**Kick-off: musical jewelry box for children**

Our gift-shop customers want a pink musical jewelry box for girls and boys from about six. The child winds it by hand and opens the lid, and a small dancer turns in front of a mirror while a tune plays. Below the open tray there is one drawer. It runs without batteries. We plan 50,000 a year and want to make the movement ourselves.

What it must do:

- Fit, with everything that sticks out, a carton 130 mm wide, 155 mm deep and 105 mm high inside.
- Weigh at most 500 g empty.
- Offer at least 85 x 65 x 20 mm of clear space in the tray and again in the drawer, each for 300 g of trinkets.
- Be wound while it stands on the table, with at most 0.2 N m.
- Play for at least 2 minutes on one full wind. The tune should last 10 seconds or more before it repeats and span at least an octave and a half.
- Show a dancer at least 40 mm tall, who turns at 3 to 6 rpm. She must stow herself when the lid shuts and stand up again when it opens.
- Start the tune when the lid opens. Shutting the lid stops it and keeps the rest of the wind.
- Have a lid that stays open by itself and is held shut by a fastening that a child can release with less than 5 N.
- Have a drawer that pulls out with less than 3 N.

Safety: between anything that turns on the outside and the case, the gap must be under 5 mm or over 12 mm, so that no finger is caught. No small part may come loose in a child's hands.

It lives in a dry bedroom. It should look finished wherever the child can see or touch it.

Factory cost should stay under 6 euros, packed. Materials, processes and suppliers are open.

## Design

The loads here are small: 300 g of trinkets in each compartment, 0.2 N m at the winding handle, a few newtons at lid and drawer. The hard part is to fit a movement, a drawer, a tray and a folding dancer into one small case, and to let a weak spring play at an even speed.

**Where the movement goes**

I first try the movement lying flat between drawer and tray. With both compartments at their minimum, the stack is floor 4.4, drawer 24.5, board 4, movement 22, board 4, tray 20.5 and lid 24, or about 103 mm. That just fits under 105, but the winding shaft then points down, so the child must turn the box over, and the dancer needs her own pair of bevel gears.

So I stand the movement against the back wall, behind the drawer. The winding shaft goes straight out through the back. The music drum stands upright, and its spindle can carry the dancer directly. That suits the brief: a tune of 10 seconds or more means 6 rpm or less, which is also her speed. The bay takes 26 mm of depth and leaves a drawer 85 mm long. The case becomes 115 mm square and 91 mm high.

**The case**

Moulded shells would need a large tool for each of body, lid and drawer. Solid wood needs sanding and paint. For 6 euros I choose MDF, sawn and routed from sheet, glued bare and covered with 0.15 mm pink card. Felt lines the compartments. In a dry bedroom, bare board is acceptable where nobody sees it.

Mass settles the thickness. The boards, mostly 4 mm thick, have about 370 cm³, or 280 g at 0.75 g/cm³. Half as thick again they would weigh 420 g, and with some 130 g for everything else the box would be over 500 g. All grooves and rebates are 1.5 mm deep and lie on one face of each board, so no board is turned over. Grooves are 0.3 mm wider than their boards, for glue and sheet tolerance.

The drawer's recess is lined with card that has a slippery film, from the partition to just inside the mouth, and a sheet of the same card covers the drawer's underside. Bare, both would show with the drawer out, and the drawer would drag on raw board. Inside the lining it has 0.4 mm of play a side, or 0.2 mm where its wrap laps itself at the back.

**Spring, train and speed**

The mainspring is a steel ribbon of 0.2 x 9 mm, about 686 mm long. It takes 4.3 turns from run down to tight on its arbor. Bevel gears of 42 and 14 teeth give 13 turns of the drum. At 4.4 rpm that is 3 minutes. I estimate 0.07 to 0.14 N m at the key.

Torque therefore halves as the spring runs down. A plain air vane, whose drag grows with the square of speed, would slow by a factor of √2, and the tune would drag audibly. I take a friction governor: two rubber weights swing out and rub a cup only above a set speed. It needs high speed, so the train steps up by 44/7 x 28/7 x 30/2 = 377 from the drum, to about 1,660 rpm.

The last step is a worm driven by its wheel. A single start would have a lead angle of 15 degrees, and its flanks would lock at a friction of tan 15° x cos 15° = 0.26, which dry parts can reach. Two starts give 28 degrees and 0.51. Pivot friction takes some of that; I estimate that 0.35 remains.

The base is die-cast zinc, which gives stiff comb seats and passes the sound to the back wall. The housing, in glass-filled PBT, is spring barrel, brake cup and upper bearing in one. Acetal gears run against nylon ones.

**Comb and drum**

Eighteen teeth cover E5 to E7, two octaves, with second teeth for three notes. The drum is 14 mm across, cast in zinc with its pins, and holds four bars in 32 steps. The comb is one 1.2 mm plate of spring steel, slit and ground to 0.23 to 0.28 mm at the teeth. Each pin lifts a tooth by 0.3 mm. At the top E7 the bending stress is 3 x 206,000 x 0.26 x 0.3 / (2 x 8.9²) = 304 MPa; with the notch at the slit's end I estimate 540, against a fatigue limit near 630. That is why I keep the lift small. The setting governs, though: 0.02 mm nearer the drum adds 0.05 mm of lift and makes the 540 about 620. How closely the comb can be set has still to be worked out; if that isn't close enough, the slits need rounded ends. Two screws hold the comb, with no clamp plate, which saves a part.

**What the lid does**

The lid has three jobs besides covering the tray. It folds the dancer: she stands on a close-wound coil spring pushed onto the spindle, which turns her, bends by 83 degrees under the mirror, and stands her up again. A hinged ankle would need a spring as well.

It also stops the tune. Its rear rim pushes a cranked wire down by 3 mm, and the wire's tip enters the path of the governor's arm. There the torque is lowest, so a 1.2 mm wire is enough. The wire rises 3.2 mm in front of the back wall, where a 4 mm lid wall would miss it. The lid's back wall is therefore 9 mm thick.

Finally, it must stay open. The hinges stop it at 100 degrees, and its centre of gravity passes over the hinge at about 75.

The latch is a nickel-plated steel hasp that snaps over a round stud. The hole has to be drawn down by 0.15 mm to pass the head. The hasp's pin rides down a 45 degree vee against a leaf spring, so the plates themselves can be rigid.

The key is zinc, with its wings 3.5 mm off the wall. A gap over 12 mm would also be allowed, but would make the box deeper.

I buy hinges, screws, nails, rivets, hasp pin, eyelet, acrylic mirror and the dancer's coil.

**Putting it together**

The movement is built lying on its back: bevel wheel, worm wheel, governor, middle gear and drum go into the base one by one, and the housing with the mainspring shuts them in. The spindle is pressed through the drum. The comb is set to the pins, the stop wire added, and tune and stop are tried before the movement goes into the case.

The body is glued and wrapped and gets its hinges. The movement is screwed to the back, and the key goes on with threadlocker. Partition and ledge are glued in, the drawer's recess gets its lining from the front, and the lid is screwed on. The latch plates are nailed to the shut box with the hasp on its stud, so the case's tolerances don't reach the snap. The nails' points are clinched inside, under the linings, whose front flaps are glued down only then, and the finished drawer goes in last.

**Check against the brief**

- Carton: met. 115.4 mm wide over the lid wrap's laps, 138 deep from knob to key, 91 high.
- Mass: met, 410 g estimated.
- Space: met. Tray 105 x 79 mm, with at least 22 mm under the folded dancer; drawer 97 x 73 x 26 mm, inside the knob screw's head. 3 N in the middle bends the tray's board or the drawer's bottom by less than 0.2 mm.
- Winding: the key is reached with the box standing, met; torque, 0.14 N m at most by estimate, to be tested.
- Playing time and dancer's speed: to be tested. The governor depends on the stiffness of its rubber. I expect 4.0 to 4.8 rpm, so 2.7 to 3.3 minutes.
- Tune: two octaves, met; 12 to 15 seconds at those speeds, to be tested with them.
- Dancer: 45 mm with her plinth, met; folding and rising, to be tested.
- Start and stop: met in geometry. The wire's tip reaches well into the arm's circle when shut and clears it by 0.5 mm when open. Starting from rest on a nearly run-down spring is to be tested.
- Lid stays open: met.
- Latch: about 3 N by estimate, to be tested.
- Drawer: a straight pull takes about 0.36 kg x 9.8 x 0.35 = 1.2 N, met. Pulled aside, it can cock, as it is wider than long; there I count the target as missed. The recess's slippery lining eases it, but by how much only a pull from aside, measured against the 3 N, can show. If it takes more, the drawer needs a guide rail under its middle.
- Finger gap: met at the key, 3.5 mm against 5. Missed at the dancer: upright, her plinth turns just under 12 mm above the eyelet. Her peg must become 1 mm longer, and her fold under the mirror be worked out again.
- Finish: met. The outside and both compartments are covered, and so are the drawer's recess and underside, which show with the drawer out.
- Loose parts: missed at the dancer. She is glued into her coil, and the coil to the spindle's tip, clear of the eyelet, but a hard pull would draw the coil out straight. A cord inside it must tie her to the spindle; how it is anchored at both ends, and how much slack it needs to fold with her, has still to be worked out. The key and the knob's screw have threadlocker. Hard pulls on dancer, key and knob must then show that the cord and these joints hold.
- Cost: not costed, so the 6 euros aren't shown. Parts, tools, handwork and packing at 50,000 a year must be added up before release. Board and card, the direct drive of the dancer and the unclamped comb serve it.

I accept some weak spots. The comb is set by hand and has no dampers. The spur gears' contact ratio is only about 1.2, and 1.0 with the pivots' play taken up. The mainspring's inner coils take a set at the first full wind. The hinge stops and the dancer's coil won't stand abuse. That stays open: the stops' lugs must be sized for a child's push on the open lid, and the cord must hold her if the coil gives. The bay is glued shut, so the movement can't be repaired. At 54.7 mm long it clears the ledge by only 0.2 mm; if the boards' tolerances use that up, it must hang lower, where 1.7 mm is free.

Open points:

- Dancer, key and knob: her cord, which the model that follows doesn't have yet, and the hard pulls on all three hold up the release, since a child could choke on any of them.
- Dancer's finger gap: her longer peg isn't in the model yet either.
- Comb, hinge stops and cost: how closely the comb can be set, the size of the stops' lugs and the sum against the 6 euros have still to be worked out before release.
- Drawer: the pull from aside holds it up too, as the brief asks for less than 3 N.

design.py (build123d, millimetres) builds the pieces and their assembly, and ends with product, the parts list, where each made piece names the folder of its shop programs. Part 1 of 2:

FILE: design.py
"""Musical jewelry box: a paper-wrapped case with lid, hasp and drawer, an 18-note clockwork movement and a turning ballerina."""
from collections import namedtuple
from math import acos, asin, atan, atan2, cos, degrees, hypot, pi, radians, sin, sqrt, tan

from build123d import *


# ---- Case
WIDTH, HEIGHT, SEAM = 115, 91, 67  # square in plan, over the paper
PAPER, SKIN = 0.15, 0.2  # the wrap alone, and with its glue
BOARD, THIN, REBATE = 4, 3, 1.5  # MDF
SLACK = 0.3  # in a groove, for the glue and the sheet's tolerance of 0.2
LID_BACK_T = 9  # its rim presses the stop wire
OUT = WIDTH / 2 - SKIN  # middle to the boards' outer faces
IN = OUT - BOARD
HOUSED = 2 * (IN + REBATE)
FOOT = 2 * SKIN  # the boards stand on the wrap's turn-in and the bottom sheet
WALL_H, LID_H = SEAM - SKIN - FOOT, HEIGHT - SEAM - 2 * SKIN
FLOOR_TOP, OPENING_H = FOOT + BOARD, 31.5
SHELF_Z = FLOOR_TOP + OPENING_H
TRAY_Z = SHELF_Z + BOARD
BAY_Y, LEDGE_Z, BAY_PLAY = IN - 26, 61, 0.5  # front of the movement's bay, underside of its ledge, room round ledge and partition
CEILING = HEIGHT - 2 * SKIN - BOARD  # under the lid's lining
WRAP_LAP = 2  # the wraps go round the corners and lap this far onto the sides
EDGE = 2 * PAPER  # outer radius of a fold
TUCK = 5  # the wraps go over the rims and this far down inside, under the linings, and as far into the drawer's opening
FELT = 0.5
MIRROR = (80, 60, 2)
EYELET_D = 5

# ---- Drawer and knob
MOUTH_W, MOUTH_H = 2 * (IN - SKIN), OPENING_H - 2 * SKIN  # the opening, inside its paper
DRAWER_W, DRAWER_H, DRAWER_PROUD = MOUTH_W - 2 * SKIN - 0.8, MOUTH_H - 3 * SKIN - 0.6, 0.3  # inside the recess's lining, and on its own sheet
DRAWER_Y, DRAWER_Z = -WIDTH / 2 - DRAWER_PROUD, FLOOR_TOP + 3 * SKIN
DRAWER_L = BAY_Y - SKIN - DRAWER_Y
KNOB_D, KNOB_FACE, KNOB_PART, KNOB_THREAD, ROPE_BEADS = 13, 8.1, 7.5, 4.5, 18

# ---- Latch and hinges
PLATE_T, PLATE_L, PLATE_OFF = 0.6, 36, 6.5  # the plates lie PLATE_OFF above and below the seam
NAIL_X, NAIL_D, NAIL_HEAD, CLINCH = 14.6, 1.2, 2, 4  # the nails' points are clinched inside, under the linings
PIN_D, PIN_L, PIN_Z = 1.5, 12, 1.4
BOSS_R, BOSS_SLOPE = PIN_D / 2 + 0.05, 45  # the vee of the lid plate's bosses
HASP_SPRING, POCKET = (24, 4.4, 0.25), (27, 5, 0.5)  # a leaf behind the curl presses the pin into the vee with 2 N, and its pocket
SPRING_SLOT = 21  # in the lid's wrap, which keeps the leaf by its ends
SNAP = 0.15  # under the stud's head; to pass it the hasp is drawn down, and its pin rides down the vee against the leaf
WINDOW, CURL_R = (9.4, 4.4), PIN_D / 2 + 0.03
NECK_W, CURL, TAB_Y, TAB_W, TAB_L, TAB_BEND, TAB_R = 9, 290, -17.2, 6.4, 3.5, 25, 1
STUD_HEAD, STUD_TAIL, HASP_HOLE = 3.8, 2, 4.2
STUD_NECK = STUD_HEAD - 2 * SNAP
HASP_HOLE_Y = -2 * PLATE_OFF + (HASP_HOLE - STUD_NECK) / 2  # the hole's lower edge snaps under the stud's head
HASP_BACK = PIN_Z + CURL_R - PLATE_T  # over the body plate
HASP_ROOM = 0.35  # between the hasp and the stud's shoulder
STUD_SEAT = HASP_BACK - HASP_ROOM
STUD_RAMP = (HASP_BACK + PLATE_T, HASP_BACK + PLATE_T + 0.6)  # from neck to head, flat enough to let the hasp go
STUD_DOME, STUD_FOOT, STUD_SET = 1.7, 4.6, (2.8, 0.45)
COIN, DOT, LEAF = 0.1, 0.6, (1.3, 0.7)  # the hasp's ornament: depth, dots, laurel leaves
HINGE_X, HINGE_W, HINGE_HOLES, HINGE_DROP, KNUCKLE_R, LID_OPEN = 40, 18, (-5, 5), 9.5, 1.5, 100
GRIP = PLATE_T + SKIN + BOARD  # of nails and split rivets
RIVET_D, LID_SCREW = 2, (2.2, 6.5)  # the hinges' fixings in body and lid

# ---- Movement, in its own frame: z along the winding shaft, x along the drum
KEY_Z = 20.5  # the winding shaft's height in the case
BASE_T, BOSS_Z, DECK, ROOF, TOP = 2, 3, 9.25, 19, 20.5  # the housing stands on DECK
DRUM_Z, TRAIN_Z = 11.3, 8.6  # heights of the drum's axis and of the two gear axles
BEVEL_M, BEVEL_WHEEL, BEVEL_PINION = 0.6, 42, 14
SPUR_M, DRUM_TEETH, MIDDLE_TEETH, LEAVES = 0.4, 44, 28, 7
WORM_M, WORM_TEETH, STARTS, WORM_FLANK = 0.4, 30, 2, 15
WORM_PITCH_D, WORM_D, WORM_ROOT, GROOVE_TIP = 1.5, 2, 0.8, 0.52
LEAD = pi * WORM_M * STARTS  # 28 degrees on the pitch line
BACKLASH = 0.08
MIDDLE_Y = -sqrt((SPUR_M * (DRUM_TEETH + LEAVES) / 2) ** 2 - (DRUM_Z - TRAIN_Z) ** 2)
WHEEL_Y = MIDDLE_Y - SPUR_M * (MIDDLE_TEETH + LEAVES) / 2
WORM_X, WORM_Y = 8, WHEEL_Y - (WORM_M * WORM_TEETH + WORM_PITCH_D) / 2
WORM_Z, WORM_THREAD, WORM_COLLAR, WORM_SEAT = (3, 20.2), (TRAIN_Z - 2.3, TRAIN_Z + 2.3), (4, 13.2), 1.5  # the collar: diameter, lower face
WORM_PIVOTS, WORM_HOLES, FUNNEL = (0.74, 0.9), (0.8, 1), (2.4, 0.5)  # in base and housing; the funnel leads the upper pivot in
GEAR_X, MIDDLE_X = (12.9, 14.4), (14.7, 15.5)  # faces of the drum's spur gear and of the middle wheel
PIVOT_D, PIVOT_SLOT, CHEEK_T, CHEEK_W, END_PLAY = 1.2, 1.28, 1.4, 3.6, 0.15
CHEEKS = [(11.8, MIDDLE_Y, MIDDLE_Y), (2.4, WHEEL_Y, WHEEL_Y), (16.4, WHEEL_Y, MIDDLE_Y)]  # x, and y of first and last pivot
BARREL_R, BARREL_WALL, HOOK_ROOF, BRAKE_R = 8.8, 1.4, 6.8, 6.8
ROTOR_Z, ROTOR_R, WEIGHT_H, LINK = (15.2, 18.5), 6.4, 1.9, 2  # the weights touch their cup from 1650 rpm, the drum's 4.4
BRAKE_Z, WORM_END = ROTOR_Z[0] + 0.3, WORM_Z[1] + 0.1  # rim of the brake cup, floor of the worm's upper bearing
POST_R, POST_Z, POST_THREAD, SEAT_THREAD, WORM_CUP_Z = 2.2, ROOF - 1.5, 5, 5.5, 4.4
POST_AT, EAR_SEAT, EAR_HOLE, EAR_PLAY = 50, 2 * POST_R + 0.06, 2.2, 0.2  # one ear is slotted by EAR_PLAY each way, along the line of the posts
POSTS = [(15.3 * cos(radians(a)), 15.3 * sin(radians(a))) for a in (POST_AT, POST_AT + 180)]
MOUNTS, MOUNT_H = [(-8.5, -26.5), (26, 10.6), (31, -11.8)], 6.2
SHAFT_D, ARBOR_D, SHAFT_HEX, HEX_Z, SHOULDER_Z, KEY_THREAD, SLOT_W = 3.9, 5.3, 5.5, (4.85, 9.25), -0.15, 4, 0.4
KEY_D, KEY_L, KEY_TAP, THREAD_BLANK = 5.4, 12, KEY_THREAD + 0.8, 3 - 0.65 * 0.5  # the key's thread is M3 x 0.5
RIBBON_T, RIBBON_W, RIBBON_Z, HOOK_R, HOOK_LEG, HOOK_AT = 0.2, 9, 9.6, 0.95, 1.2, 150
COIL_R, COIL_PITCH, COILS = 3.7, 0.27, 18
RIBBON_L = pi * COILS * (2 * COIL_R + (COILS - 0.5) * COIL_PITCH)
WIND = round(360 * ((sqrt(RIBBON_L * RIBBON_T / pi + ARBOR_D ** 2 / 4) - ARBOR_D / 2) / RIBBON_T - COILS))  # until it lies tight on the arbor
COVER_Z, COVER = 8.75, (20, 6.6, 0.3)  # the disc that shuts the spring barrel: outside, hole, thickness
CLICKS, CLICK_R, PAWLS, WEB_Z = 18, (8.8, 9.4), 3, 4.7
DRUM_X, DRUM_R, PIN_R, DRUM_SQUARE, TIGHT = (15.9, 36), 7, 7.5, 4, 0.08
SPINDLE_X, SPINDLE_D, STEM_D, KNURL_X = 8.9, 2, 2.5, DRUM_X[1] - 4
BEARING_X, JOURNAL_D, DRUM_PLAY = (36.2, 39), SPINDLE_D - 0.04, 0.06
COMB_T, COMB_RELIEF, COMB_X, COMB_PITCH, COMB_SLOT, COMB_RISE, LIFT = 1.2, 0.5, 18, 1, 0.4, 2.7, 0.3  # its underside is relieved below the teeth
COMB_Z, TIP_Y = DRUM_Z + COMB_RISE - COMB_RELIEF, -sqrt(PIN_R ** 2 - (COMB_RISE + LIFT) ** 2)
NOTES = "E5 F5 G5 A5 B5 C6 C6' D6 E6 E6' F6 G6 A6 B6 C7 D7 E7 E7'".split()  # three notes have a second tooth
TUNE = """E7+A5 C6 E6 C6' A6+F5 B6 C7+D6 D7   E7'+A5 C6 E6' C7 E7+A5 C6' E6 C7
          E7'+A5 C6 E6' A6 C7+F5 A6 F6+D6 C7   A6+A5 E6 E5+G6 G5 D7+B5 C7 B6+E5 -""".split()  # four bars, in quavers
HERTZ = [440 * 2 ** (("C.D.EF.G.A.B".index(n[0]) - 9) / 12 + int(n[1]) - 4) for n in NOTES]
BASS_L, TOOTH_STEP, ROOT_GIVE, END_GIVE = 17, 0.5, 0.05, 0.1  # a tooth sounds longer by what its root gives; the two end roots give more
SLITS = [BASS_L - i * TOOTH_STEP for i in range(len(NOTES) - 1)]
LENGTHS = [(left + right) / 2 for left, right in zip(SLITS[:1] + SLITS, SLITS + SLITS[-1:])]
# x, y of the root, and the thickness to which each steel tooth is ground for its note
TEETH = [(COMB_X + i * COMB_PITCH, TIP_Y - l + END_GIVE * (i in (0, len(SLITS))), f * (l + ROOT_GIVE) ** 2 / 827_000)
         for i, (l, f) in enumerate(zip(LENGTHS, HERTZ))]
SLOTS = [(COMB_X + (i + 0.5) * COMB_PITCH, TIP_Y - l) for i, l in enumerate(SLITS)]
RELIEF_AT, RELIEF_ANGLE = (COMB_X, TIP_Y - BASS_L - 1), degrees(atan2(TOOTH_STEP, COMB_PITCH))  # its edge runs along behind the roots
COMB_ENDS = (TEETH[0][0] - (COMB_PITCH - COMB_SLOT) / 2, TEETH[-1][0] + (COMB_PITCH - COMB_SLOT) / 2)
COMB_EAR, COMB_BACK = (COMB_ENDS[1] + 3.5, -21), -30.5  # the ear holds it for slitting
COMB_SCREWS, COMB_HOLE = [(21.5, -26.5), (30, -23.5)], 2.9  # the holes leave 0.2 each way to set the comb to the pins
WIRE_D, WIRE_R, WIRE_Z, WIRE_TOP_Z, STROKE = 1.2, 1.5, 18, 3.2, 3
WIRE_Y = WORM_Y + 4.5  # beside the worm: if the wire lands on the rotor's arm, it turns it aside
WIRE_X = (WORM_X + 2.7, 36.5, SEAM - KEY_Z)  # tip, crank and top, lid shut
GUIDE_X, COLLAR_X, COLLAR = CHEEKS[2][0] + CHEEK_T / 2, 28.5, (3, 2)
BRACKET_T, BRACKET_X, BRACKET_TOP = 0.5, (COMB_SCREWS[1][0] - 3, COLLAR_X + COLLAR[1] + STROKE), 20
BRACKET_Y = (COMB_SCREWS[1][1] - 3, WIRE_Y + 2)
STOP_SPRING_D, STOP_SPRING_WIRE = 2.2, 0.25

# ---- Figure
FIGURE_Y, BEND_Z, BEND_LEG, COIL_WIRE, COIL_GRIP, PEG_D = IN - DRUM_Z, 71.5, 4.5, 0.4, 3, 2.4
TUTU_R, TUTU_Z, TUTU_EDGE = 9.5, 30, 0.9  # heights count from the coil's bend
FOLD = degrees(atan2(TUTU_R, TUTU_Z + TUTU_EDGE) + acos((CEILING - MIRROR[2] - BEND_Z) / hypot(TUTU_R, TUTU_Z + TUTU_EDGE)))
FOLD_MOST = 89  # if she stops with her open arm toward the lid
BEND_R = BEND_LEG / tan(radians(FOLD / 2))

ON_Z = (Align.CENTER, Align.CENTER, Align.MIN)


def at_z(z):
    return Plane.XY.offset(z)


def polar(r, angle):
    return r * cos(radians(angle)), r * sin(radians(angle))


def peg(x, y, z0, z1, r, draft=0):
    """An upright round, r at z1, that widens toward z0 by its draft."""
    with BuildPart() as p:
        with BuildSketch(at_z(z1)), Locations((x, y)):
            Circle(r)
        extrude(amount=z0 - z1, taper=-draft)
    return p.part


def turned(*profile):
    with BuildPart() as p:
        with BuildSketch(Plane.XZ):
            Polygon(*profile, align=None)
        revolve(axis=Axis.Z)
    return p.part


def tapped(x, y, top, d, pitch, depth):
    """A blind thread and the drilled hole under it."""
    r, end = (d - pitch) / 2, top - depth - 3 * pitch
    return Pos(x, y) * turned((0, top), (d / 2, top), (d / 2, top - depth), (r, top - depth), (r, end), (0, end - 0.6 * r))


def folded(points, t, radius):
    """The section of a sheet that is folded along these points of its middle."""
    with BuildSketch() as s:
        with BuildLine():
            FilletPolyline(*points, radius=radius + t / 2)
        trace(line_width=t)
    return s.sketch


# ---------------------------------------------------------------- Boards and their joints
# x is centred, y runs up from the lower edge, z toward the worked face. Grooves are (x0, y0, x1, y1), holes (x, y, d), a pocket is (x, y).
# The boards are glued bare; paper and felt are their finish.
Board = namedtuple("Board", "length width thick grooves holes pocket", defaults=((), (), None))


def side(front):
    grooves = [(-OUT, 0, OUT, BOARD), (-OUT, SHELF_Z - FOOT, OUT, TRAY_Z - FOOT + SLACK), (-front * OUT, 0, -front * IN, WALL_H),
               (front * IN, SHELF_Z - FOOT, front * OUT, WALL_H)]
    return Board(2 * OUT, WALL_H, BOARD, grooves)


def end_rebates(length, width, *mates):
    return [(s * length / 2, 0, s * (length / 2 - mate), width) for s, mate in zip((-1, 1), mates)]


LATCH_NAILS = [[(s * NAIL_X, SEAM + up * PLATE_OFF) for s in (-1, 1)] for up in (-1, 1)]  # body, lid
HINGE_FIXINGS = [[(s * HINGE_X + dx, SEAM + up * HINGE_DROP) for s in (-1, 1) for dx in HINGE_HOLES] for up in (-1, 1)]
BACK_HOLES = [(0, KEY_Z, 8)] + [(-y, KEY_Z + x, 2.9) for x, y in MOUNTS]  # key and movement screws
WIRE_AT = (-WIRE_Y, IN - WIRE_TOP_Z)
LID_WALL_H = LID_H - BOARD + REBATE
LEDGE_Y, BAY_W = BAY_Y + FELT, 2 * (IN - BAY_PLAY)
END_L, END_H = DRAWER_W - 2 * SKIN, DRAWER_H - 2 * SKIN
DRAWER_HOUSED = DRAWER_L - 2 * (SKIN + BOARD - REBATE)

LEFT_SIDE, RIGHT_SIDE = side(-1), side(1)
BACK = Board(HOUSED, WALL_H, BOARD, [(-HOUSED / 2, 0, HOUSED / 2, BOARD), (-HOUSED / 2, LEDGE_Z - FOOT, HOUSED / 2, WALL_H)],  # seats floor and ledge
             [(x, z - FOOT, RIVET_D + 0.1) for x, z in HINGE_FIXINGS[0]] + [(x, z - FOOT, d) for x, z, d in BACK_HOLES])
FRONT = Board(HOUSED, SEAM - SKIN - TRAY_Z, BOARD, [], [(0, SEAM - PLATE_OFF - TRAY_Z, 4)])  # room for the stud's tail
FLOOR = Board(HOUSED, OUT + IN + REBATE, BOARD, [(-HOUSED / 2, OUT + BAY_Y, HOUSED / 2, OUT + BAY_Y + THIN + SLACK)])
SHELF = Board(HOUSED, OUT + BAY_Y, BOARD)
PARTITION = Board(BAY_W, LEDGE_Z - FLOOR_TOP + REBATE, THIN)
LEDGE = Board(BAY_W, IN + REBATE - BAY_PLAY - LEDGE_Y, BOARD, [], [(0, FIGURE_Y - LEDGE_Y, EYELET_D), (WIRE_AT[0], WIRE_AT[1] - LEDGE_Y, 2.5)])
LID_TOP = Board(2 * OUT, 2 * OUT, BOARD, end_rebates(2 * OUT, 2 * OUT, BOARD, BOARD) + [(-OUT, 0, OUT, LID_BACK_T), (-OUT, OUT + IN, OUT, 2 * OUT)])
LID_FRONT = Board(HOUSED, LID_WALL_H, BOARD, pocket=(0, PLATE_OFF - SKIN))
LID_BACK = Board(HOUSED, LID_WALL_H, LID_BACK_T, [], [(x, z - SEAM - SKIN, 1.6) for x, z in HINGE_FIXINGS[1]])
LID_SIDE = Board(2 * OUT, LID_WALL_H, BOARD, end_rebates(2 * OUT, LID_WALL_H, BOARD, LID_BACK_T))
DRAWER_BACK = Board(END_L, END_H, BOARD, end_rebates(END_L, END_H, THIN, THIN) + [(-END_L / 2, 0, END_L / 2, THIN)])
DRAWER_FRONT = DRAWER_BACK._replace(holes=[(0, END_H / 2, 3.4)])
DRAWER_SIDE = Board(DRAWER_HOUSED, END_H, THIN)
DRAWER_BOTTOM = Board(END_L - 2 * THIN, DRAWER_HOUSED, THIN)


def board(b):
    with BuildPart() as p:
        Box(b.length, b.width, b.thick, align=(Align.CENTER, Align.MIN, Align.MIN))
        for x0, y0, x1, y1 in b.grooves:
            with Locations(((x0 + x1) / 2, (y0 + y1) / 2, b.thick - REBATE / 2)):
                Box(abs(x1 - x0), y1 - y0, REBATE, mode=Mode.SUBTRACT)
        for x, y, d in b.holes:
            with Locations((x, y, b.thick)):
                Hole(d / 2, b.thick)
        if b.pocket:
            with BuildSketch(at_z(b.thick)), Locations(b.pocket):
                SlotOverall(*POCKET[:2])
            extrude(amount=-POCKET[2], mode=Mode.SUBTRACT)
    return p.part


def make_left_side(): return board(LEFT_SIDE)
def make_right_side(): return board(RIGHT_SIDE)
def make_back(): return board(BACK)
def make_front(): return board(FRONT)
def make_floor(): return board(FLOOR)
def make_shelf(): return board(SHELF)
def make_partition(): return board(PARTITION)
def make_ledge(): return board(LEDGE)
def make_lid_top(): return board(LID_TOP)
def make_lid_front(): return board(LID_FRONT)
def make_lid_back(): return board(LID_BACK)
def make_lid_side(): return board(LID_SIDE)
def make_drawer_front(): return board(DRAWER_FRONT)
def make_drawer_back(): return board(DRAWER_BACK)
def make_drawer_side(): return board(DRAWER_SIDE)
def make_drawer_bottom(): return board(DRAWER_BOTTOM)


# ---------------------------------------------------------------- Wraps and linings
# A shell, over its paper: rims are the boards' thicknesses in front, right, behind and left; holes are (x, z, d) in front and behind.
Shell = namedtuple("Shell", "w d h rims holes")
BODY = Shell(WIDTH, WIDTH, SEAM - SKIN, (BOARD, BOARD, BOARD - REBATE, BOARD),
             [[(x, z - SKIN, 3) for x, z in LATCH_NAILS[0]] + [(0, SEAM - PLATE_OFF - SKIN, 4)],
              [(x, z - SKIN, 3) for x, z in HINGE_FIXINGS[0]] + [(x, z - SKIN, max(d, 3)) for x, z, d in BACK_HOLES]])
LID = Shell(WIDTH, WIDTH, HEIGHT - SEAM, (BOARD, BOARD, LID_BACK_T, BOARD),  # upside down
            [[(x, HEIGHT - z, 3) for x, z in places] for places in (LATCH_NAILS[1], HINGE_FIXINGS[1])])
DRAWER = Shell(DRAWER_W, DRAWER_L, DRAWER_H, (BOARD, THIN, BOARD, THIN), [[], [(0, DRAWER_H / 2, 3.5)]])  # back to front, to hide the lap
MOUTH_Z, FLAP = FLOOR_TOP + MOUTH_H / 2, (TUCK, TUCK, TUCK)
TRAY_IN, LINING_H, LEDGE_H = IN - SKIN, SEAM - SKIN - TRAY_Z, LEDGE_Z + BOARD - TRAY_Z
LINING_HOLES = [(0, FIGURE_Y, EYELET_D), (*WIRE_AT, 3)]
LID_LINING = (2 * TRAY_IN, 2 * TRAY_IN + BOARD - LID_BACK_T, CEILING - SEAM - 1, PAPER)  # width, depth, height, thickness
DRAWER_LINING = (DRAWER_BOTTOM.length - 2 * SKIN, DRAWER_L - 2 * (BOARD + 2 * SKIN), END_H - THIN, FELT)
RECESS_LINING = (MOUTH_W - 2 * (SKIN - PAPER), MOUTH_H - 2 * (SKIN - PAPER), OUT + BAY_Y - 1, PAPER)  # ends just inside the mouth
SCREW_ROOM, BOTTOM_W = (END_H / 2 - THIN, 7), WIDTH - 3  # height and size of the hole round the knob screw's head


def rim_widths(s, k):
    """Over the paper: of wall k, and of its left and right neighbours."""
    return [s.rims[(k + i) % 4] + 2 * SKIN for i in (0, -1, 1)]


def mitres(length, left, right):
    """Where a turn-in ends: at its first fold, and left and right at its far side."""
    return length / 2 - 2 * EDGE, left + EDGE - length / 2, length / 2 - right - EDGE

def turn_in(length, rim, left, right, tuck=0):
    """Paper that comes up at y = 0, is folded over a rim at z = 0 with mitred ends, and may be tucked down behind it."""
    m, (half, x0, x1) = PAPER / 2, mitres(length, left, right)
    with BuildPart() as p:
        with BuildSketch(Plane.YZ):
            add(folded([(m, -2 * EDGE), (m, -m), (rim - m, -m), (rim - m, -tuck)][: 3 + bool(tuck)], PAPER, PAPER))
        extrude(amount=half, both=True)
        with BuildSketch():
            Polygon((half, 0), (half, EDGE), (x1, rim - EDGE), (x1, rim), (x0, rim), (x0, rim - EDGE), (-half, EDGE), (-half, 0), align=None)
        extrude(amount=-TUCK, mode=Mode.INTERSECT)
    return p.part


def tray(w, d, h, t):
    """A cross of sheet, folded up."""
    with BuildPart() as p:
        for plane, x, half in ((Plane.YZ, (d - t) / 2, w / 2), (Plane.XZ, (w - t) / 2, d / 2)):
            with BuildSketch(plane):
                add(folded([(-x, h), (-x, t / 2), (x, t / 2), (x, h)], t, t))
            extrude(amount=half - 2 * t, both=True)
    return p.part

def wrap(s, band):
    """Paper round a shell: a band that laps itself and is turned under, or a cross whose front and back flaps have ears."""
    x, y = (s.w - PAPER) / 2, (s.d - PAPER) / 2
    ear = [(x + SKIN, -y), (x + SKIN, WRAP_LAP - s.d / 2)]
    with BuildPart() as p:
        with BuildSketch(at_z(EDGE)):
            if band:
                add(folded([(x, EDGE - s.d / 2), (x, y), (-x, y), (-x, -y), *ear], PAPER, PAPER))
            else:
                with PolarLocations(0, 2):
                    add(folded([(-u, v) for u, v in ear[::-1]] + ear, PAPER, PAPER))
        extrude(amount=s.h - 2 * EDGE)
        if not band:
            add(tray(s.w, s.d, s.h - EDGE, PAPER))
        for k, (length, across) in enumerate([(s.w, s.d), (s.d, s.w)] * 2):
            wall = Rot(0, 0, 90 * k) * Pos(0, -across / 2)
            add(wall * Pos(0, 0, s.h) * turn_in(length, *rim_widths(s, k), TUCK))
            if band:
                add(wall * Rot(0, 180, 0) * turn_in(length, *FLAP))
        for side, holes in zip((y, -y), s.holes):
            for hx, hz, hd in holes:
                with Locations(Plane.XZ.offset(side)), Locations((hx, hz)):
                    Cylinder(hd / 2, 1, mode=Mode.SUBTRACT)
    return p.part


def make_body_wrap():
    mouth = Pos(0, -WIDTH / 2, MOUTH_Z)
    with BuildPart() as p:
        add(wrap(BODY, True))
        with Locations(mouth):
            Box(MOUTH_W + 2 * EDGE, 1, MOUTH_H + 2 * EDGE, mode=Mode.SUBTRACT)
        for k, (length, across) in enumerate([(MOUTH_W, MOUTH_H), (MOUTH_H, MOUTH_W)] * 2):
            add(mouth * Rot(0, 90 * k, 0) * Pos(0, 0, -across / 2) * turn_in(length, *FLAP))
    return p.part


def make_lid_wrap():
    with BuildPart() as p:
        add(wrap(LID, False))
        with BuildSketch(Plane.XZ.offset(OUT)), Locations((0, LID.h - PLATE_OFF)):
            SlotOverall(SPRING_SLOT, POCKET[1])
        extrude(amount=1, mode=Mode.SUBTRACT)
    return p.part


def make_drawer_wrap():
    return wrap(DRAWER, True)


def make_bottom_sheet():
    # Laps the turn-ins under the floor
    with BuildPart() as p:
        with BuildSketch():
            RectangleRounded(BOTTOM_W, BOTTOM_W, 1)
        extrude(amount=PAPER)
    return p.part


def make_tray_lining():
    # Covers the tray's floor and walls, and runs back over the ledge
    m, a, half = FELT / 2, TRAY_IN - FELT / 2, TRAY_IN - 2 * FELT
    with BuildPart() as p:
        with BuildSketch(Plane.YZ):
            add(folded([(-a, LINING_H), (-a, m), (BAY_Y - m, m), (BAY_Y - m, LEDGE_H + m), (LEDGE_Y + 1, LEDGE_H + m)], FELT, FELT))
        extrude(amount=half, both=True)
        with BuildSketch(Plane.XZ.offset(half)):
            add(folded([(-a, LINING_H), (-a, m), (a, m), (a, LINING_H)], FELT, FELT))
        extrude(amount=2 * FELT - half - BAY_Y)
        with Locations((0, LEDGE_Y, LEDGE_H)):
            Box(BAY_W, LEDGE.width, FELT, align=(Align.CENTER, Align.MIN, Align.MIN))
        for x, y, d in LINING_HOLES:
            with Locations((x, y, LEDGE_H)):
                Hole(d / 2, 1)
    return p.part


def make_lid_lining():
    return tray(*LID_LINING)


def make_recess_lining():
    """Card with a slippery film, for the drawer to slide in; z = 0 at the partition."""
    return tray(*RECESS_LINING)


def make_drawer_sheet():
    # Laps the turn-ins under the drawer; of the same card as the recess's lining
    with BuildPart() as p:
        with BuildSketch():
            RectangleRounded(DRAWER_W - 3, DRAWER_L - 3, 1)
        extrude(amount=PAPER)
    return p.part


def make_drawer_lining():
    with BuildPart() as p:
        add(tray(*DRAWER_LINING))
        with Locations(Plane.XZ.offset(DRAWER_LINING[1] / 2)), Locations((0, SCREW_ROOM[0])):
            Hole(SCREW_ROOM[1] / 2, 1)
    return p.part


# ---------------------------------------------------------------- Latch and knob (y up, z out of the case)
LEAVES_AT = [(2.3 * (i - 1.5), -4.6 + 1.15 * s, -50 * s) for i in range(4) for s in (-1, 1)]  # x, y, angle
BORDER = [(5, -7.6), (6.3, -8.5), (7.5, -9.5), (8.7, -10.5), (9.4, -11.9), (9.2, -13.5), (7.9, -14.4), (6.6, -15.3), (5.1, -15.9)]
RAYS = [polar(3.4 + 1.6 * k, a) for a, count in ((-20, 2), (8, 3), (36, 2), (64, 2)) for k in range(count)]
DOTS = [(s * x, y) for s in (-1, 1) for x, y in BORDER + [(x, y + HASP_HOLE_Y) for x, y in RAYS]]
TAB_DOTS = [(x, y + TAB_W / 2 - TAB_L) for x, y in (polar(2.2, a) for a in range(-153, -26, 42))]  # from the end of the bend


def plate_outline():
    end = PLATE_L / 2
    with BuildSketch() as s:
        with BuildLine():
            Polyline((0, 4.3), (9, 4.3), (11.3, 2.8), (13, 3.4), (NAIL_X, 3.4))
            RadiusArc((NAIL_X, 3.4), (end, 0), 3.4)
            Polyline((end, 0), (0, 0), (0, 4.3))
        make_face()
        fillet([v for v in s.vertices() if 8 < v.X < 14], 1.5)
        mirror(about=Plane.XZ)
        mirror(about=Plane.YZ)
    return s.sketch


def make_body_plate():
    with BuildPart() as p:
        with BuildSketch():
            add(plate_outline())
            Circle(STUD_TAIL / 2 + 0.05, mode=Mode.SUBTRACT)
            with Locations((-NAIL_X, 0), (NAIL_X, 0)):
                Circle(NAIL_D / 2 + 0.05, mode=Mode.SUBTRACT)
        extrude(amount=PLATE_T)
    return p.part


def embossed(outline):
    """A sheet with the two bosses that house the hasp's pin."""
    slope, mid, reach = radians(BOSS_SLOPE), PLATE_T / 2, 3.2
    apex = PIN_Z + PIN_D / 2 - BOSS_R + 0.02 + (BOSS_R + mid) / sin(slope)
    foot = (apex - mid) * tan(slope)
    with BuildSketch() as half:
        add(folded([(-reach, mid), (-foot, mid), (0, apex), (foot, mid), (reach, mid)], PLATE_T, BOSS_R))
        split(bisect_by=Plane.YZ)
    inner, outer = WINDOW[0] / 2 - 0.4, PIN_L / 2
    with BuildPart() as ridge:
        section = Plane.YZ.offset(outer) * half.face()
        extrude(section, outer - inner, dir=(-1, 0, 0))
        revolve(section, Axis((outer, 0, 0), (0, 0, -1)), 180)
        section = section.rotate(Axis(((inner + outer) / 2, 0, 0), (0, 0, 1)), 180)
        extrude(section, outer - inner, dir=(1, 0, 0))
        revolve(section, Axis((inner, 0, 0), (0, 0, -1)), 180)
    with BuildPart() as p:
        with BuildSketch():
            add(outline)
            with PolarLocations((inner + outer) / 2, 2):
                SlotCenterToCenter(outer - inner, 2 * reach, mode=Mode.SUBTRACT)
        extrude(amount=PLATE_T)
        with PolarLocations(0, 2):
            add(ridge.part)
    return p.part


def make_lid_plate():
    with BuildPart() as p:
        add(embossed(plate_outline()))
        with BuildSketch():
            RectangleRounded(*WINDOW, 0.3)
            with Locations((-NAIL_X, 0), (NAIL_X, 0)):
                Circle(NAIL_D / 2 + 0.05)
        extrude(amount=4, mode=Mode.SUBTRACT)
    return p.part


def fan_outline():
    with BuildSketch() as s:
        with BuildLine():
            Polyline((TAB_W / 2, -16.8), (TAB_W / 2, TAB_Y), (0, TAB_Y), (0, 0), (NECK_W / 2, 0), (NECK_W / 2, -2.5))
            ThreePointArc((NECK_W / 2, -2.5), (5.3, -5.7), (7.6, -8.2))
            ThreePointArc((7.6, -8.2), (10.5, -12), (9, -14.9))
            Line((9, -14.9), (7.6, -15.5))
            ThreePointArc((7.6, -15.5), (5.6, -16.9), (TAB_W / 2, -16.8))
        make_face()
        mirror(about=Plane.YZ)
    return s.sketch


def tab_outline():
    with BuildSketch() as s:
        with Locations((0, TAB_W / 2 - TAB_L)):
            Circle(TAB_W / 2)
            Rectangle(TAB_W, TAB_W, align=(Align.CENTER, Align.MIN))
        split(bisect_by=Plane.XZ)
    return s.sketch


def ornate(outline, dots, leaves=()):
    """A flat of the hasp, with dots pushed out of its face and leaves pushed in."""
    with BuildSketch() as raised, Locations(dots):
        Circle(DOT / 2)
    with BuildSketch() as sunk:
        for x, y, angle in leaves:
            with Locations((x, y)):
                SlotOverall(*LEAF, rotation=angle)
    with BuildPart() as p:
        extrude(outline, PLATE_T, dir=(0, 0, 1))
        for marks, lift in ((raised, COIN), (sunk, -COIN))[: 1 + bool(leaves)]:
            extrude(marks.sketch, PLATE_T, mode=Mode.SUBTRACT)
            extrude(Pos(0, 0, lift) * marks.sketch, PLATE_T)
    return p.part


def make_hasp(curl=CURL):
    """About its pin; with less curl, as it is before its neck is rolled round the pin."""
    fold = Axis((0, TAB_Y, CURL_R + PLATE_T + TAB_R), (-1, 0, 0))
    with BuildPart() as p:
        add(Pos(0, 0, CURL_R) * ornate(fan_outline(), DOTS, LEAVES_AT))
        with Locations((0, HASP_HOLE_Y)):
            Hole(HASP_HOLE / 2)
        ends = p.faces().filter_by(Plane.XZ).sort_by(Axis.Y)
        pin = Axis((0, 0, 0), (-1, 0, 0))
        revolve(ends[-1], pin, curl)
        if curl < CURL:
            extrude(ends[-1].rotate(pin, curl), radians(CURL - curl) * (CURL_R + PLATE_T / 2))
        revolve(ends[0], fold, TAB_BEND)
        add((Pos(0, TAB_Y, CURL_R) * ornate(tab_outline(), TAB_DOTS)).rotate(fold, TAB_BEND))
    return p.part


SPRING_RISE = POCKET[2] + SKIN + PIN_Z - CURL_R - PLATE_T - HASP_SPRING[2]


def make_hasp_spring():
    """A bowed leaf, z = 0 on the pocket's floor. Its friction keeps the hasp where it is put"""
    length, width, t = HASP_SPRING
    with BuildPart() as p:
        with BuildSketch(Plane.XZ):
            add(folded([(-length / 2, t / 2), (0, SPRING_RISE + t / 2), (length / 2, t / 2)], t, 8 * t))
        extrude(amount=width / 2, both=True)
    return p.part


def make_stud(tail=None):
    """z = 0 on the plate's face; with a tail length, as it is before it is staked."""
    r, neck, foot, top = STUD_HEAD / 2, STUD_NECK / 2, STUD_FOOT / 2, STUD_RAMP[1] + STUD_DOME
    under = [(STUD_TAIL / 2, -tail), (0, -tail)] if tail else \
        [(STUD_TAIL / 2, -PLATE_T), (STUD_SET[0] / 2, -PLATE_T), (STUD_SET[0] / 2, -PLATE_T - STUD_SET[1]), (0, -PLATE_T - STUD_SET[1])]
    with BuildPart() as p:
        with BuildSketch(Plane.XZ):
            with BuildLine():
                Polyline((r, STUD_RAMP[1]), (neck, STUD_RAMP[0]), (neck, STUD_SEAT), (foot, STUD_SEAT), (foot, 0), (STUD_TAIL / 2, 0), *under, (0, top))
                TangentArc((0, top), (r, STUD_RAMP[1]), tangent=(1, 0))
            make_face()
        revolve(axis=Axis.Z)
    return p.part


def make_knob(cast=False):
    r, strand = KNOB_D / 2, Rot(0, 0, -35) * Rot(90, 0, 0) * Rot(0, 0, -90) * Torus(1, 0.62)
    with BuildPart() as p:
        with BuildSketch(Plane.XZ):
            with BuildLine():
                Polyline((0, 9.8), (0, 0), (4.5, 0), (4.4, 1.8))
                ThreePointArc((4.4, 1.8), (4.2, 2.2), (3.8, 2.4))
                ThreePointArc((3.8, 2.4), (3.5, 3.1), (2.9, 3.5))
                ThreePointArc((2.9, 3.5), (2.7, 4.5), (3.4, 5.4))
                Line((3.4, 5.4), (5.6, 6))
                ThreePointArc((5.6, 6), (6.2, 6.6), (r, KNOB_PART))
                Line((r, KNOB_PART), (r - 0.2, KNOB_FACE))
                ThreePointArc((r - 0.2, KNOB_FACE), (4.8, 9.2), (3.5, 8.5))
                ThreePointArc((3.5, 8.5), (2.6, 9), (1.3, 8.9))
                TangentArc((0, 9.8), (1.3, 8.9), tangent=(1, 0))
            make_face()
        revolve(axis=Axis.Z)
        with Locations((0, 0, KNOB_FACE - 0.1)), PolarLocations(4.85, ROPE_BEADS):
            add(strand)
        if not cast:
            add(Rot(180, 0, 0) * tapped(0, 0, 0, 3, 0.5, KNOB_THREAD), mode=Mode.SUBTRACT)  # M3
    return p.part


# ---------------------------------------------------------------- Gears
def tooth(m, z, shift, tip, root, pressure_angle=20):
    """One involute tooth on the x axis; tip and root are in modules from the pitch circle."""
    r, alpha = m * z / 2, radians(pressure_angle)
    base, foot = r * cos(alpha), r - root * m - 0.1
    half = (pi / 2 + 2 * shift * tan(alpha) - BACKLASH / m / 2) / z + tan(alpha) - alpha

    def flank(radius):
        a = acos(min(base / radius, 1))
        return polar(radius, degrees(half - tan(a) + a))

    low, high = max(base, foot), r + tip * m
    with BuildSketch() as s:
        with BuildLine():
            ThreePointArc(flank(low), flank((low + high) / 2), flank(high))
            if foot < low:
                Line(flank(foot), flank(low))
            mirror(about=Plane.XZ)
            for x, y in (flank(foot), flank(high)):
                Line((x, y), (x, -y))
        make_face()
    return s.face()


def spur(z, z0, z1):
    """Pinions are shifted out by half a module, and their wheels in."""
    shift, tip, root = (0.5, 1.25, 0.8) if z == LEAVES else (-0.5, 0.5, 1.55)
    with BuildPart() as p:
        with BuildSketch(at_z(z0)):
            Circle(SPUR_M * (z / 2 - root))
            with PolarLocations(0, z):
                add(tooth(SPUR_M, z, shift, tip, root))
        extrude(amount=z1 - z0)
    return p.part


def bevel(z, mate, shift, toe):
    """One tooth about a cone whose apex is the origin, from toe to a little past the heel, and the slope of its root."""
    cone, reach, root = atan2(z, mate), BEVEL_M * hypot(z, mate) / 2, 1.2 - shift
    back = Plane((0, 0, reach / cos(cone)), (cos(cone), 0, -sin(cone)), (sin(cone), 0, cos(cone)))
    heel = back * tooth(BEVEL_M, z / cos(cone), shift, 0.95 + shift, root)
    one = loft([scale(heel, f, about=(0, 0, 0), mode=Mode.PRIVATE).face() for f in (toe, 1.06)], mode=Mode.PRIVATE)
    return one, tan(cone - atan(root * BEVEL_M / reach))


def make_bevel_wheel():
    one, slope = bevel(BEVEL_WHEEL, BEVEL_PINION, -0.25, 0.83)
    r, toe = BEVEL_M * BEVEL_WHEEL / 2, 10.1
    with BuildPart() as p:
        add(turned((0, BOSS_Z + 0.1), (r + 2, BOSS_Z + 0.1), (r + 2, DRUM_Z - (r + 2) / slope), (toe, DRUM_Z - toe / slope), (0, DRUM_Z - toe / slope)))
        with Locations(Location((0, 0, DRUM_Z), (180, 0, 0))), PolarLocations(0, BEVEL_WHEEL, 180 / BEVEL_WHEEL):
            add(one)
        Cylinder(r, TOP, mode=Mode.INTERSECT)
        with BuildSketch(at_z(WEB_Z)):  # saw teeth for the ratchet, steep on the clockwise side
            Polygon(*(polar(radius, 360 * k / CLICKS) for k in range(CLICKS) for radius in CLICK_R), align=None)
        extrude(amount=5, mode=Mode.SUBTRACT)
        Hole(SHAFT_D / 2 + 0.1, TOP)
    return p.part


def make_ratchet():
    """Three springy arms push the bevel wheel in play, and click over its teeth in winding."""
    high, out, arm = CLICK_R[1], CLICK_R[0] - 0.25, 1
    with BuildSketch() as pawl:
        with BuildLine():
            Polyline(polar(out - arm, 75), polar(4, 75), polar(4, 98), polar(out, 88))
            RadiusArc(polar(out, 88), polar(out, 22), out)
            Polyline(polar(out, 22), polar(high - 0.1, 0.1), polar(high - 0.1 - arm, 0.1), polar(out - arm, 22))
            RadiusArc(polar(out - arm, 22), polar(out - arm, 75), arm - out)
        make_face()
    with BuildPart() as p:
        add(peg(0, 0, HEX_Z[0], COVER_Z - 0.05, 4.5, 1))
        with BuildSketch(at_z(HEX_Z[0])), PolarLocations(0, PAWLS):
            add(pawl.sketch)
        extrude(amount=2.2)
        with BuildSketch():
            RegularPolygon(SHAFT_HEX / 2, 6, major_radius=False)
        extrude(amount=TOP, mode=Mode.SUBTRACT)
    return p.part


def make_drum_gear():
    """This and the next two have z along the movement's x."""
    one, slope = bevel(BEVEL_PINION, BEVEL_WHEEL, 0.25, 0.79)
    toe = BARREL_R + BARREL_WALL + END_PLAY
    with BuildPart() as p:
        add(turned((0, toe), (toe * slope, toe), (GEAR_X[0] * slope, GEAR_X[0]), (0, GEAR_X[0])))
        with PolarLocations(0, BEVEL_PINION, 270):
            add(one)
        split(bisect_by=at_z(toe))
        add(spur(DRUM_TEETH, *GEAR_X))
        add(peg(0, 0, GEAR_X[1], DRUM_X[0], 3.9))
        with Locations((0, 0, GEAR_X[0])):
            Box(DRUM_SQUARE, DRUM_SQUARE, 5, align=ON_Z, mode=Mode.SUBTRACT)
        Hole(SPINDLE_D / 2, TOP)
    return p.part


def axle(first):
    return peg(0, 0, first[0] - CHEEK_T / 2, CHEEKS[2][0] + CHEEK_T / 2, PIVOT_D / 2)


def make_middle_gear():
    with BuildPart() as p:
        add(axle(CHEEKS[0]))
        add(spur(LEAVES, CHEEKS[0][0] + CHEEK_T / 2 + END_PLAY, MIDDLE_X[0]))
        add(spur(MIDDLE_TEETH, *MIDDLE_X))
        add(peg(0, 0, MIDDLE_X[1], CHEEKS[2][0] - CHEEK_T / 2 - END_PLAY, 1.1))
    return p.part


def make_worm_wheel():
    r, half, root = WORM_M * WORM_TEETH / 2, 0.4, 0.9
    twist = degrees(0.24 / r)  # the teeth lie along the worm's threads
    shape = tooth(WORM_M, WORM_TEETH, 0, 0.625, root, WORM_FLANK)
    ends = [Pos(0, 0, WORM_X + s * half) * (shape & Rot(0, 0, s * twist) * shape).face() for s in (-1, 1)]  # relieved, to leave the mould
    one = loft([ends[0], Pos(0, 0, WORM_X) * shape, ends[1]], ruled=True)
    with BuildPart() as p:
        add(axle(CHEEKS[1]))
        add(peg(0, 0, WORM_X, CHEEKS[1][0] + CHEEK_T / 2 + END_PLAY, 1.1, 1))
        add(peg(0, 0, WORM_X - half, WORM_X + half, r - root * WORM_M))
        with PolarLocations(0, WORM_TEETH):
            add(one)
        add(spur(LEAVES, WORM_X + half, CHEEKS[2][0] - CHEEK_T / 2 - END_PLAY))
    return p.part


LOW_R, HIGH_R = (d / 2 for d in WORM_PIVOTS)
WORM_PROFILE = [(0, WORM_Z[0]), (LOW_R, WORM_Z[0] + LOW_R), (LOW_R, WORM_THREAD[0] - WORM_D / 2 + LOW_R), (WORM_D / 2, WORM_THREAD[0]),
                (WORM_D / 2, WORM_THREAD[1]), (WORM_ROOT / 2, WORM_THREAD[1]), (WORM_ROOT / 2, WORM_COLLAR[1]), (WORM_COLLAR[0] / 2, WORM_COLLAR[1]),
                (WORM_COLLAR[0] / 2, ROTOR_Z[0]), (WORM_SEAT / 2, ROTOR_Z[0]), (WORM_SEAT / 2, ROTOR_Z[1] - WORM_SEAT / 2 + HIGH_R),
                (HIGH_R, ROTOR_Z[1]), (HIGH_R, WORM_Z[1] - HIGH_R), (0, WORM_Z[1])]

def make_worm():
    """Two right-hand starts, steep enough for the wheel to turn it even dry. The thrust bears on its pointed ends; thread and pivots are greased."""
    r0, r1 = WORM_ROOT / 2 + 0.01, WORM_D / 2 + 0.1
    w0, w1 = GROOVE_TIP / 2, GROOVE_TIP / 2 + (r1 - r0) * tan(radians(WORM_FLANK))
    section = Plane.XZ * Polygon((r0, -w0), (r1, -w1), (r1, w1), (r0, w0), align=None)
    groove = sweep(section, Helix(LEAD, LEAD, WORM_PITCH_D / 2), is_frenet=True)
    with BuildPart() as p:
        add(turned(*WORM_PROFILE))
        for start in range(STARTS):
            for k in (-1.8, -0.8, 0.2):
                add(Location((0, 0, TRAIN_Z + k * LEAD), 360 * (k + start / STARTS)) * groove, mode=Mode.SUBTRACT)
    return p.part


def make_rotor():
    """A stop arm with two weights on thin links, which swing out and rub the brake cup."""
    arm = 1.6
    with BuildSketch() as weight:
        Polygon((-ROTOR_R, 1.8), (-2, 1.8), (-1, 2.7), (ROTOR_R - LINK - 0.5, 2.7), (ROTOR_R - LINK, 0), (ROTOR_R + 1, 0), (ROTOR_R + 1, ROTOR_R + 1),
                (-ROTOR_R, ROTOR_R + 1), align=None)
    with BuildPart() as p:
        with BuildSketch(at_z(ROTOR_Z[0])), PolarLocations(0, 2):
            add(weight.sketch)
        extrude(amount=WEIGHT_H)
        with BuildSketch(at_z(ROTOR_Z[0])):
            Rectangle(2 * ROTOR_R + 1, arm)
            Circle(1.7)
        extrude(amount=ROTOR_Z[1] - ROTOR_Z[0])
        Cylinder(ROTOR_R, 2 * TOP, mode=Mode.INTERSECT)
        Hole((WORM_SEAT - 0.2) / 2, TOP)
    return p.part


# ---------------------------------------------------------------- Movement
def cheeks(z, width):
    with BuildSketch(at_z(z)) as s:
        for x, y0, y1 in CHEEKS:
            with Locations((x, (y0 + y1) / 2)):
                RectangleRounded(CHEEK_T, y1 - y0 + width, 0.3)
    return s.sketch

def make_base(cast=False):
    with BuildPart() as p:
        with BuildSketch(at_z(BASE_T)) as plan:
            Polygon((-13.5, -31.5), (35.5, -31.5), (40.2, -24), (40.2, 14.3), (-13.5, 14.3), align=None)
            fillet(plan.vertices(), 4)
        extrude(amount=-BASE_T, taper=-2)
        add(peg(0, 0, BASE_T, BOSS_Z, 4, 5))
        add(turned((10.5, BASE_T), (12.1, BASE_T), (11.9, BOSS_Z), (10.7, BOSS_Z)))  # rail under the bevel wheel
        for (x, y), z, r in [*((xy, POST_Z, POST_R) for xy in POSTS), *((xy, MOUNT_H, 2.5) for xy in MOUNTS),
                             *((xy, COMB_Z, 2.4) for xy in COMB_SCREWS), ((WORM_X, WORM_Y), WORM_CUP_Z, 1.5)]:
            add(peg(x, y, BASE_T, z, r, 1))
        extrude(cheeks(DECK, CHEEK_W), BASE_T - DECK, taper=-1)
        with BuildSketch(at_z(DRUM_Z + 3)), Locations((sum(BEARING_X) / 2, 0)):
            RectangleRounded(BEARING_X[1] - BEARING_X[0], 6, 0.8)
        extrude(amount=BASE_T - DRUM_Z - 3, taper=-0.8)
        with BuildSketch(at_z(COMB_Z - 1)):  # a rib ties the comb's two seats together
            with BuildLine():
                Line(*COMB_SCREWS)
            trace(line_width=2)
        extrude(amount=COMB_Z - 1 - BASE_T, dir=(0, 0, -1), taper=-1)
        with BuildSketch(at_z(7)), Locations((WIRE_X[1] + STROKE / 2 - 0.3, WIRE_Y)), GridLocations(0, WIRE_D + 1.8, 1, 2):  # the stop wire's fork
            RectangleRounded(STROKE + 0.6, 1.4, 0.3)
        extrude(amount=BASE_T - 7, taper=-1)
        plate = p.faces().filter_by(lambda f: abs(f.center().Z - BASE_T) < 0.01).sort_by(SortBy.AREA)
        fillet([e for face in plate for e in face.edges() if e not in plate[-1].outer_wire().edges()], 0.4)
        if not cast:
            with BuildSketch(at_z(TRAIN_Z - PIVOT_SLOT / 2)), Locations((0, MIDDLE_Y), (0, WHEEL_Y)):  # open bearings for the gear pivots
                Rectangle(GUIDE_X + 1, PIVOT_SLOT, align=(Align.MIN, Align.CENTER))
            extrude(amount=2, mode=Mode.SUBTRACT)
            Hole(SHAFT_D / 2 + 0.05, BOSS_Z)
            with Locations(MOUNTS):
                Hole(2.5 / 2, MOUNT_H)
            add([tapped(*xy, POST_Z, 2, 0.4, POST_THREAD) for xy in POSTS], mode=Mode.SUBTRACT)
            add([tapped(*xy, COMB_Z, 2.5, 0.45, SEAT_THREAD) for xy in COMB_SCREWS], mode=Mode.SUBTRACT)
            r, floor = WORM_HOLES[0] / 2, WORM_Z[0] - 0.05
            add(Pos(WORM_X, WORM_Y) * turned((0, floor), (r, floor + 0.6 * r), (r, 5), (0, 5)), mode=Mode.SUBTRACT)
            with Locations(Plane.YZ.offset(BEARING_X[1])), Locations((0, DRUM_Z)):
                Hole((STEM_D + DRUM_PLAY) / 2, 4)
    return p.part


HOOK_CENTRE = COIL_R + COILS * COIL_PITCH + HOOK_R
SIDE_HOLES = [(0, DRUM_Z, JOURNAL_D - 0.16, BARREL_R - 0.5), (WIRE_Y, WIRE_Z, WIRE_D + 0.2, WORM_X + 4)]  # as moulded: y, z, d, from x


def make_housing(cast=False):
    """Spring barrel, brake cup, and the blades that shut the gear bearings."""
    with BuildPart() as p:
        with BuildSketch(at_z(ROOF)):
            Circle(BARREL_R + BARREL_WALL + 0.1)
            with Locations((WORM_X, WORM_Y)):
                Circle(BRAKE_R + 1.2)
            with Locations(polar(BARREL_R, HOOK_AT)):
                Circle(HOOK_ROOF)
            Polygon((1, -6), (1, WORM_Y), (WORM_X, WIRE_Y - 2.2), (GUIDE_X, WIRE_Y - 2.2), (GUIDE_X, -7.5), align=None)
        extrude(amount=TOP - ROOF)
        add([peg(0, 0, DECK, ROOF, BARREL_R + BARREL_WALL + 0.1, -0.6), peg(WORM_X, WORM_Y, BRAKE_Z, ROOF, BRAKE_R + 1.2, -0.5)])
        with BuildSketch(at_z(ROOF)), PolarLocations(BARREL_R + 2.4, 2, HOOK_AT - 23, 36, endpoint=True):  # ribs beside the spring's hook
            RectangleRounded(4, 1.5, 0.4)
        extrude(amount=DECK - ROOF, taper=0.6)
        extrude(cheeks(ROOF, CHEEK_W - 0.4), DECK - ROOF, taper=0.5)
        with Locations((GUIDE_X - 2.5, WIRE_Y, WIRE_Z - 1.8)):  # the stop wire's lower guide
            Box(5, 4.4, ROOF - WIRE_Z + 1.8, align=ON_Z)
        add(peg(WORM_X, WORM_Y, TOP, TOP + 0.5, 2))
        for (x, y), play in zip(POSTS, (EAR_PLAY, 0)):  # ears that fit over the posts
            with BuildSketch(at_z(ROOF)), Locations(polar(play, POST_AT)):
                SlotCenterPoint((0.8 * x, 0.8 * y), (x, y), 6.6)
            extrude(amount=POST_Z - 0.9 - ROOF)
        for d, top in ((EAR_SEAT, POST_Z), (EAR_HOLE, ROOF)):  # the round ear locates the housing, the slotted one keeps it from turning
            with BuildSketch(at_z(DECK)):
                with Locations(POSTS[0]):
                    SlotCenterToCenter(2 * EAR_PLAY, d, rotation=POST_AT)
                with Locations(POSTS[1]):
                    Circle(d / 2)
            extrude(amount=top - DECK, mode=Mode.SUBTRACT)
        add([peg(0, 0, DECK, ROOF, BARREL_R - 0.1, 0.6), peg(0, 0, ROOF, TOP, ARBOR_D / 2 + 0.1),
             peg(WORM_X, WORM_Y, BRAKE_Z, ROOF, BRAKE_R, 0.5)], mode=Mode.SUBTRACT)
        r = WORM_HOLES[1] / 2
        add(Pos(WORM_X, WORM_Y) * turned((0, ROOF), (FUNNEL[0] / 2, ROOF), (r, ROOF + FUNNEL[1]), (r, WORM_END), (0, WORM_END)), mode=Mode.SUBTRACT)
        with BuildSketch(at_z(DECK).rotated((0, 0, HOOK_AT))), Locations((HOOK_CENTRE, 0)):  # window for the spring's hook
            Rectangle(4, 3, align=(Align.CENTER, Align.MAX))
            Circle(HOOK_R - RIBBON_T / 2, mode=Mode.SUBTRACT)
        extrude(amount=ROOF - DECK, mode=Mode.SUBTRACT)
        for y, z, d, x in SIDE_HOLES:
            with BuildSketch(Plane.YZ.offset(x)), Locations((y, z)):
                Circle(d / 2)
            extrude(amount=6, mode=Mode.SUBTRACT)
        if not cast:
            with Locations(Plane.YZ.offset(BARREL_R + 2)), Locations((0, DRUM_Z)):
                Hole((JOURNAL_D + DRUM_PLAY) / 2, 3)
    return p.part


TAB_ANGLE = degrees(asin(HOOK_R / (COIL_R - HOOK_R)))
TAB_ENDS = (0.2 - ARBOR_D / 2, sqrt((COIL_R - HOOK_R) ** 2 - HOOK_R ** 2))
RIBBON_BENDS = [(HOOK_R, -90 - TAB_ANGLE), *((COIL_R + k * COIL_PITCH / 2, -180) for k in range(2 * COILS)), (HOOK_R, 180)]  # radius, angle


def make_mainspring():
    """Run down: a tab for the shaft's slot, the spiral, and a hook."""
    with BuildLine() as path:
        last = Line(*(polar(r, TAB_ANGLE) for r in TAB_ENDS))
        for radius, angle in RIBBON_BENDS:
            last = JernArc(last @ 1, last % 1, radius, angle)
        Line(last @ 1, last @ 1 + (last % 1) * HOOK_LEG)
    with BuildPart() as p:
        with BuildSketch():
            add(path.line)
            trace(line_width=RIBBON_T)
        extrude(amount=RIBBON_W)
    return p.part


def make_winding_shaft():
    r, tip = SHAFT_D / 2, SHOULDER_Z - KEY_THREAD
    with BuildPart() as p:
        add(turned((0, tip), (1.5, tip), (1.5, SHOULDER_Z - 0.5), (THREAD_BLANK / 2, SHOULDER_Z - 0.5), (THREAD_BLANK / 2, SHOULDER_Z),
                   (r, SHOULDER_Z), (r, HEX_Z[0]), (ARBOR_D / 2, HEX_Z[0]), (ARBOR_D / 2, TOP - 0.4), (ARBOR_D / 2 - 0.4, TOP), (0, TOP)))
        with BuildSketch(at_z(HEX_Z[0])):
            RegularPolygon((SHAFT_HEX + TIGHT) / 2, 6, major_radius=False)
        extrude(amount=HEX_Z[1] - HEX_Z[0])
        with Locations((0, 0, RIBBON_Z)):
            Box(ARBOR_D + 1, SLOT_W, TOP, align=ON_Z, mode=Mode.SUBTRACT)
    return p.part


def make_key(cast=False):
    """z = 0 where it bears on the shaft's shoulder."""
    with BuildPart() as wings:
        with BuildSketch(Plane.XZ):
            with Locations((-6, -12), (6, -12)):
                Circle(4.5)
            with Locations((0, -11)):
                Rectangle(12, 5)
        extrude(amount=1.2, both=True)
        with Locations(Plane.XZ), Locations((-6.3, -12), (6.3, -12)):
            Hole(2, 2)
        chamfer(wings.faces().filter_by(Plane.XZ).edges(), 0.4)
    with BuildPart() as p:
        add(turned((0, 0), (KEY_D / 2, 0), (KEY_D / 2, -8.5), (1, -KEY_L), (0, -KEY_L)))
        add(wings.part)
        if not cast:
            add(tapped(0, 0, 0, 3, 0.5, KEY_TAP), mode=Mode.SUBTRACT)
    return p.part
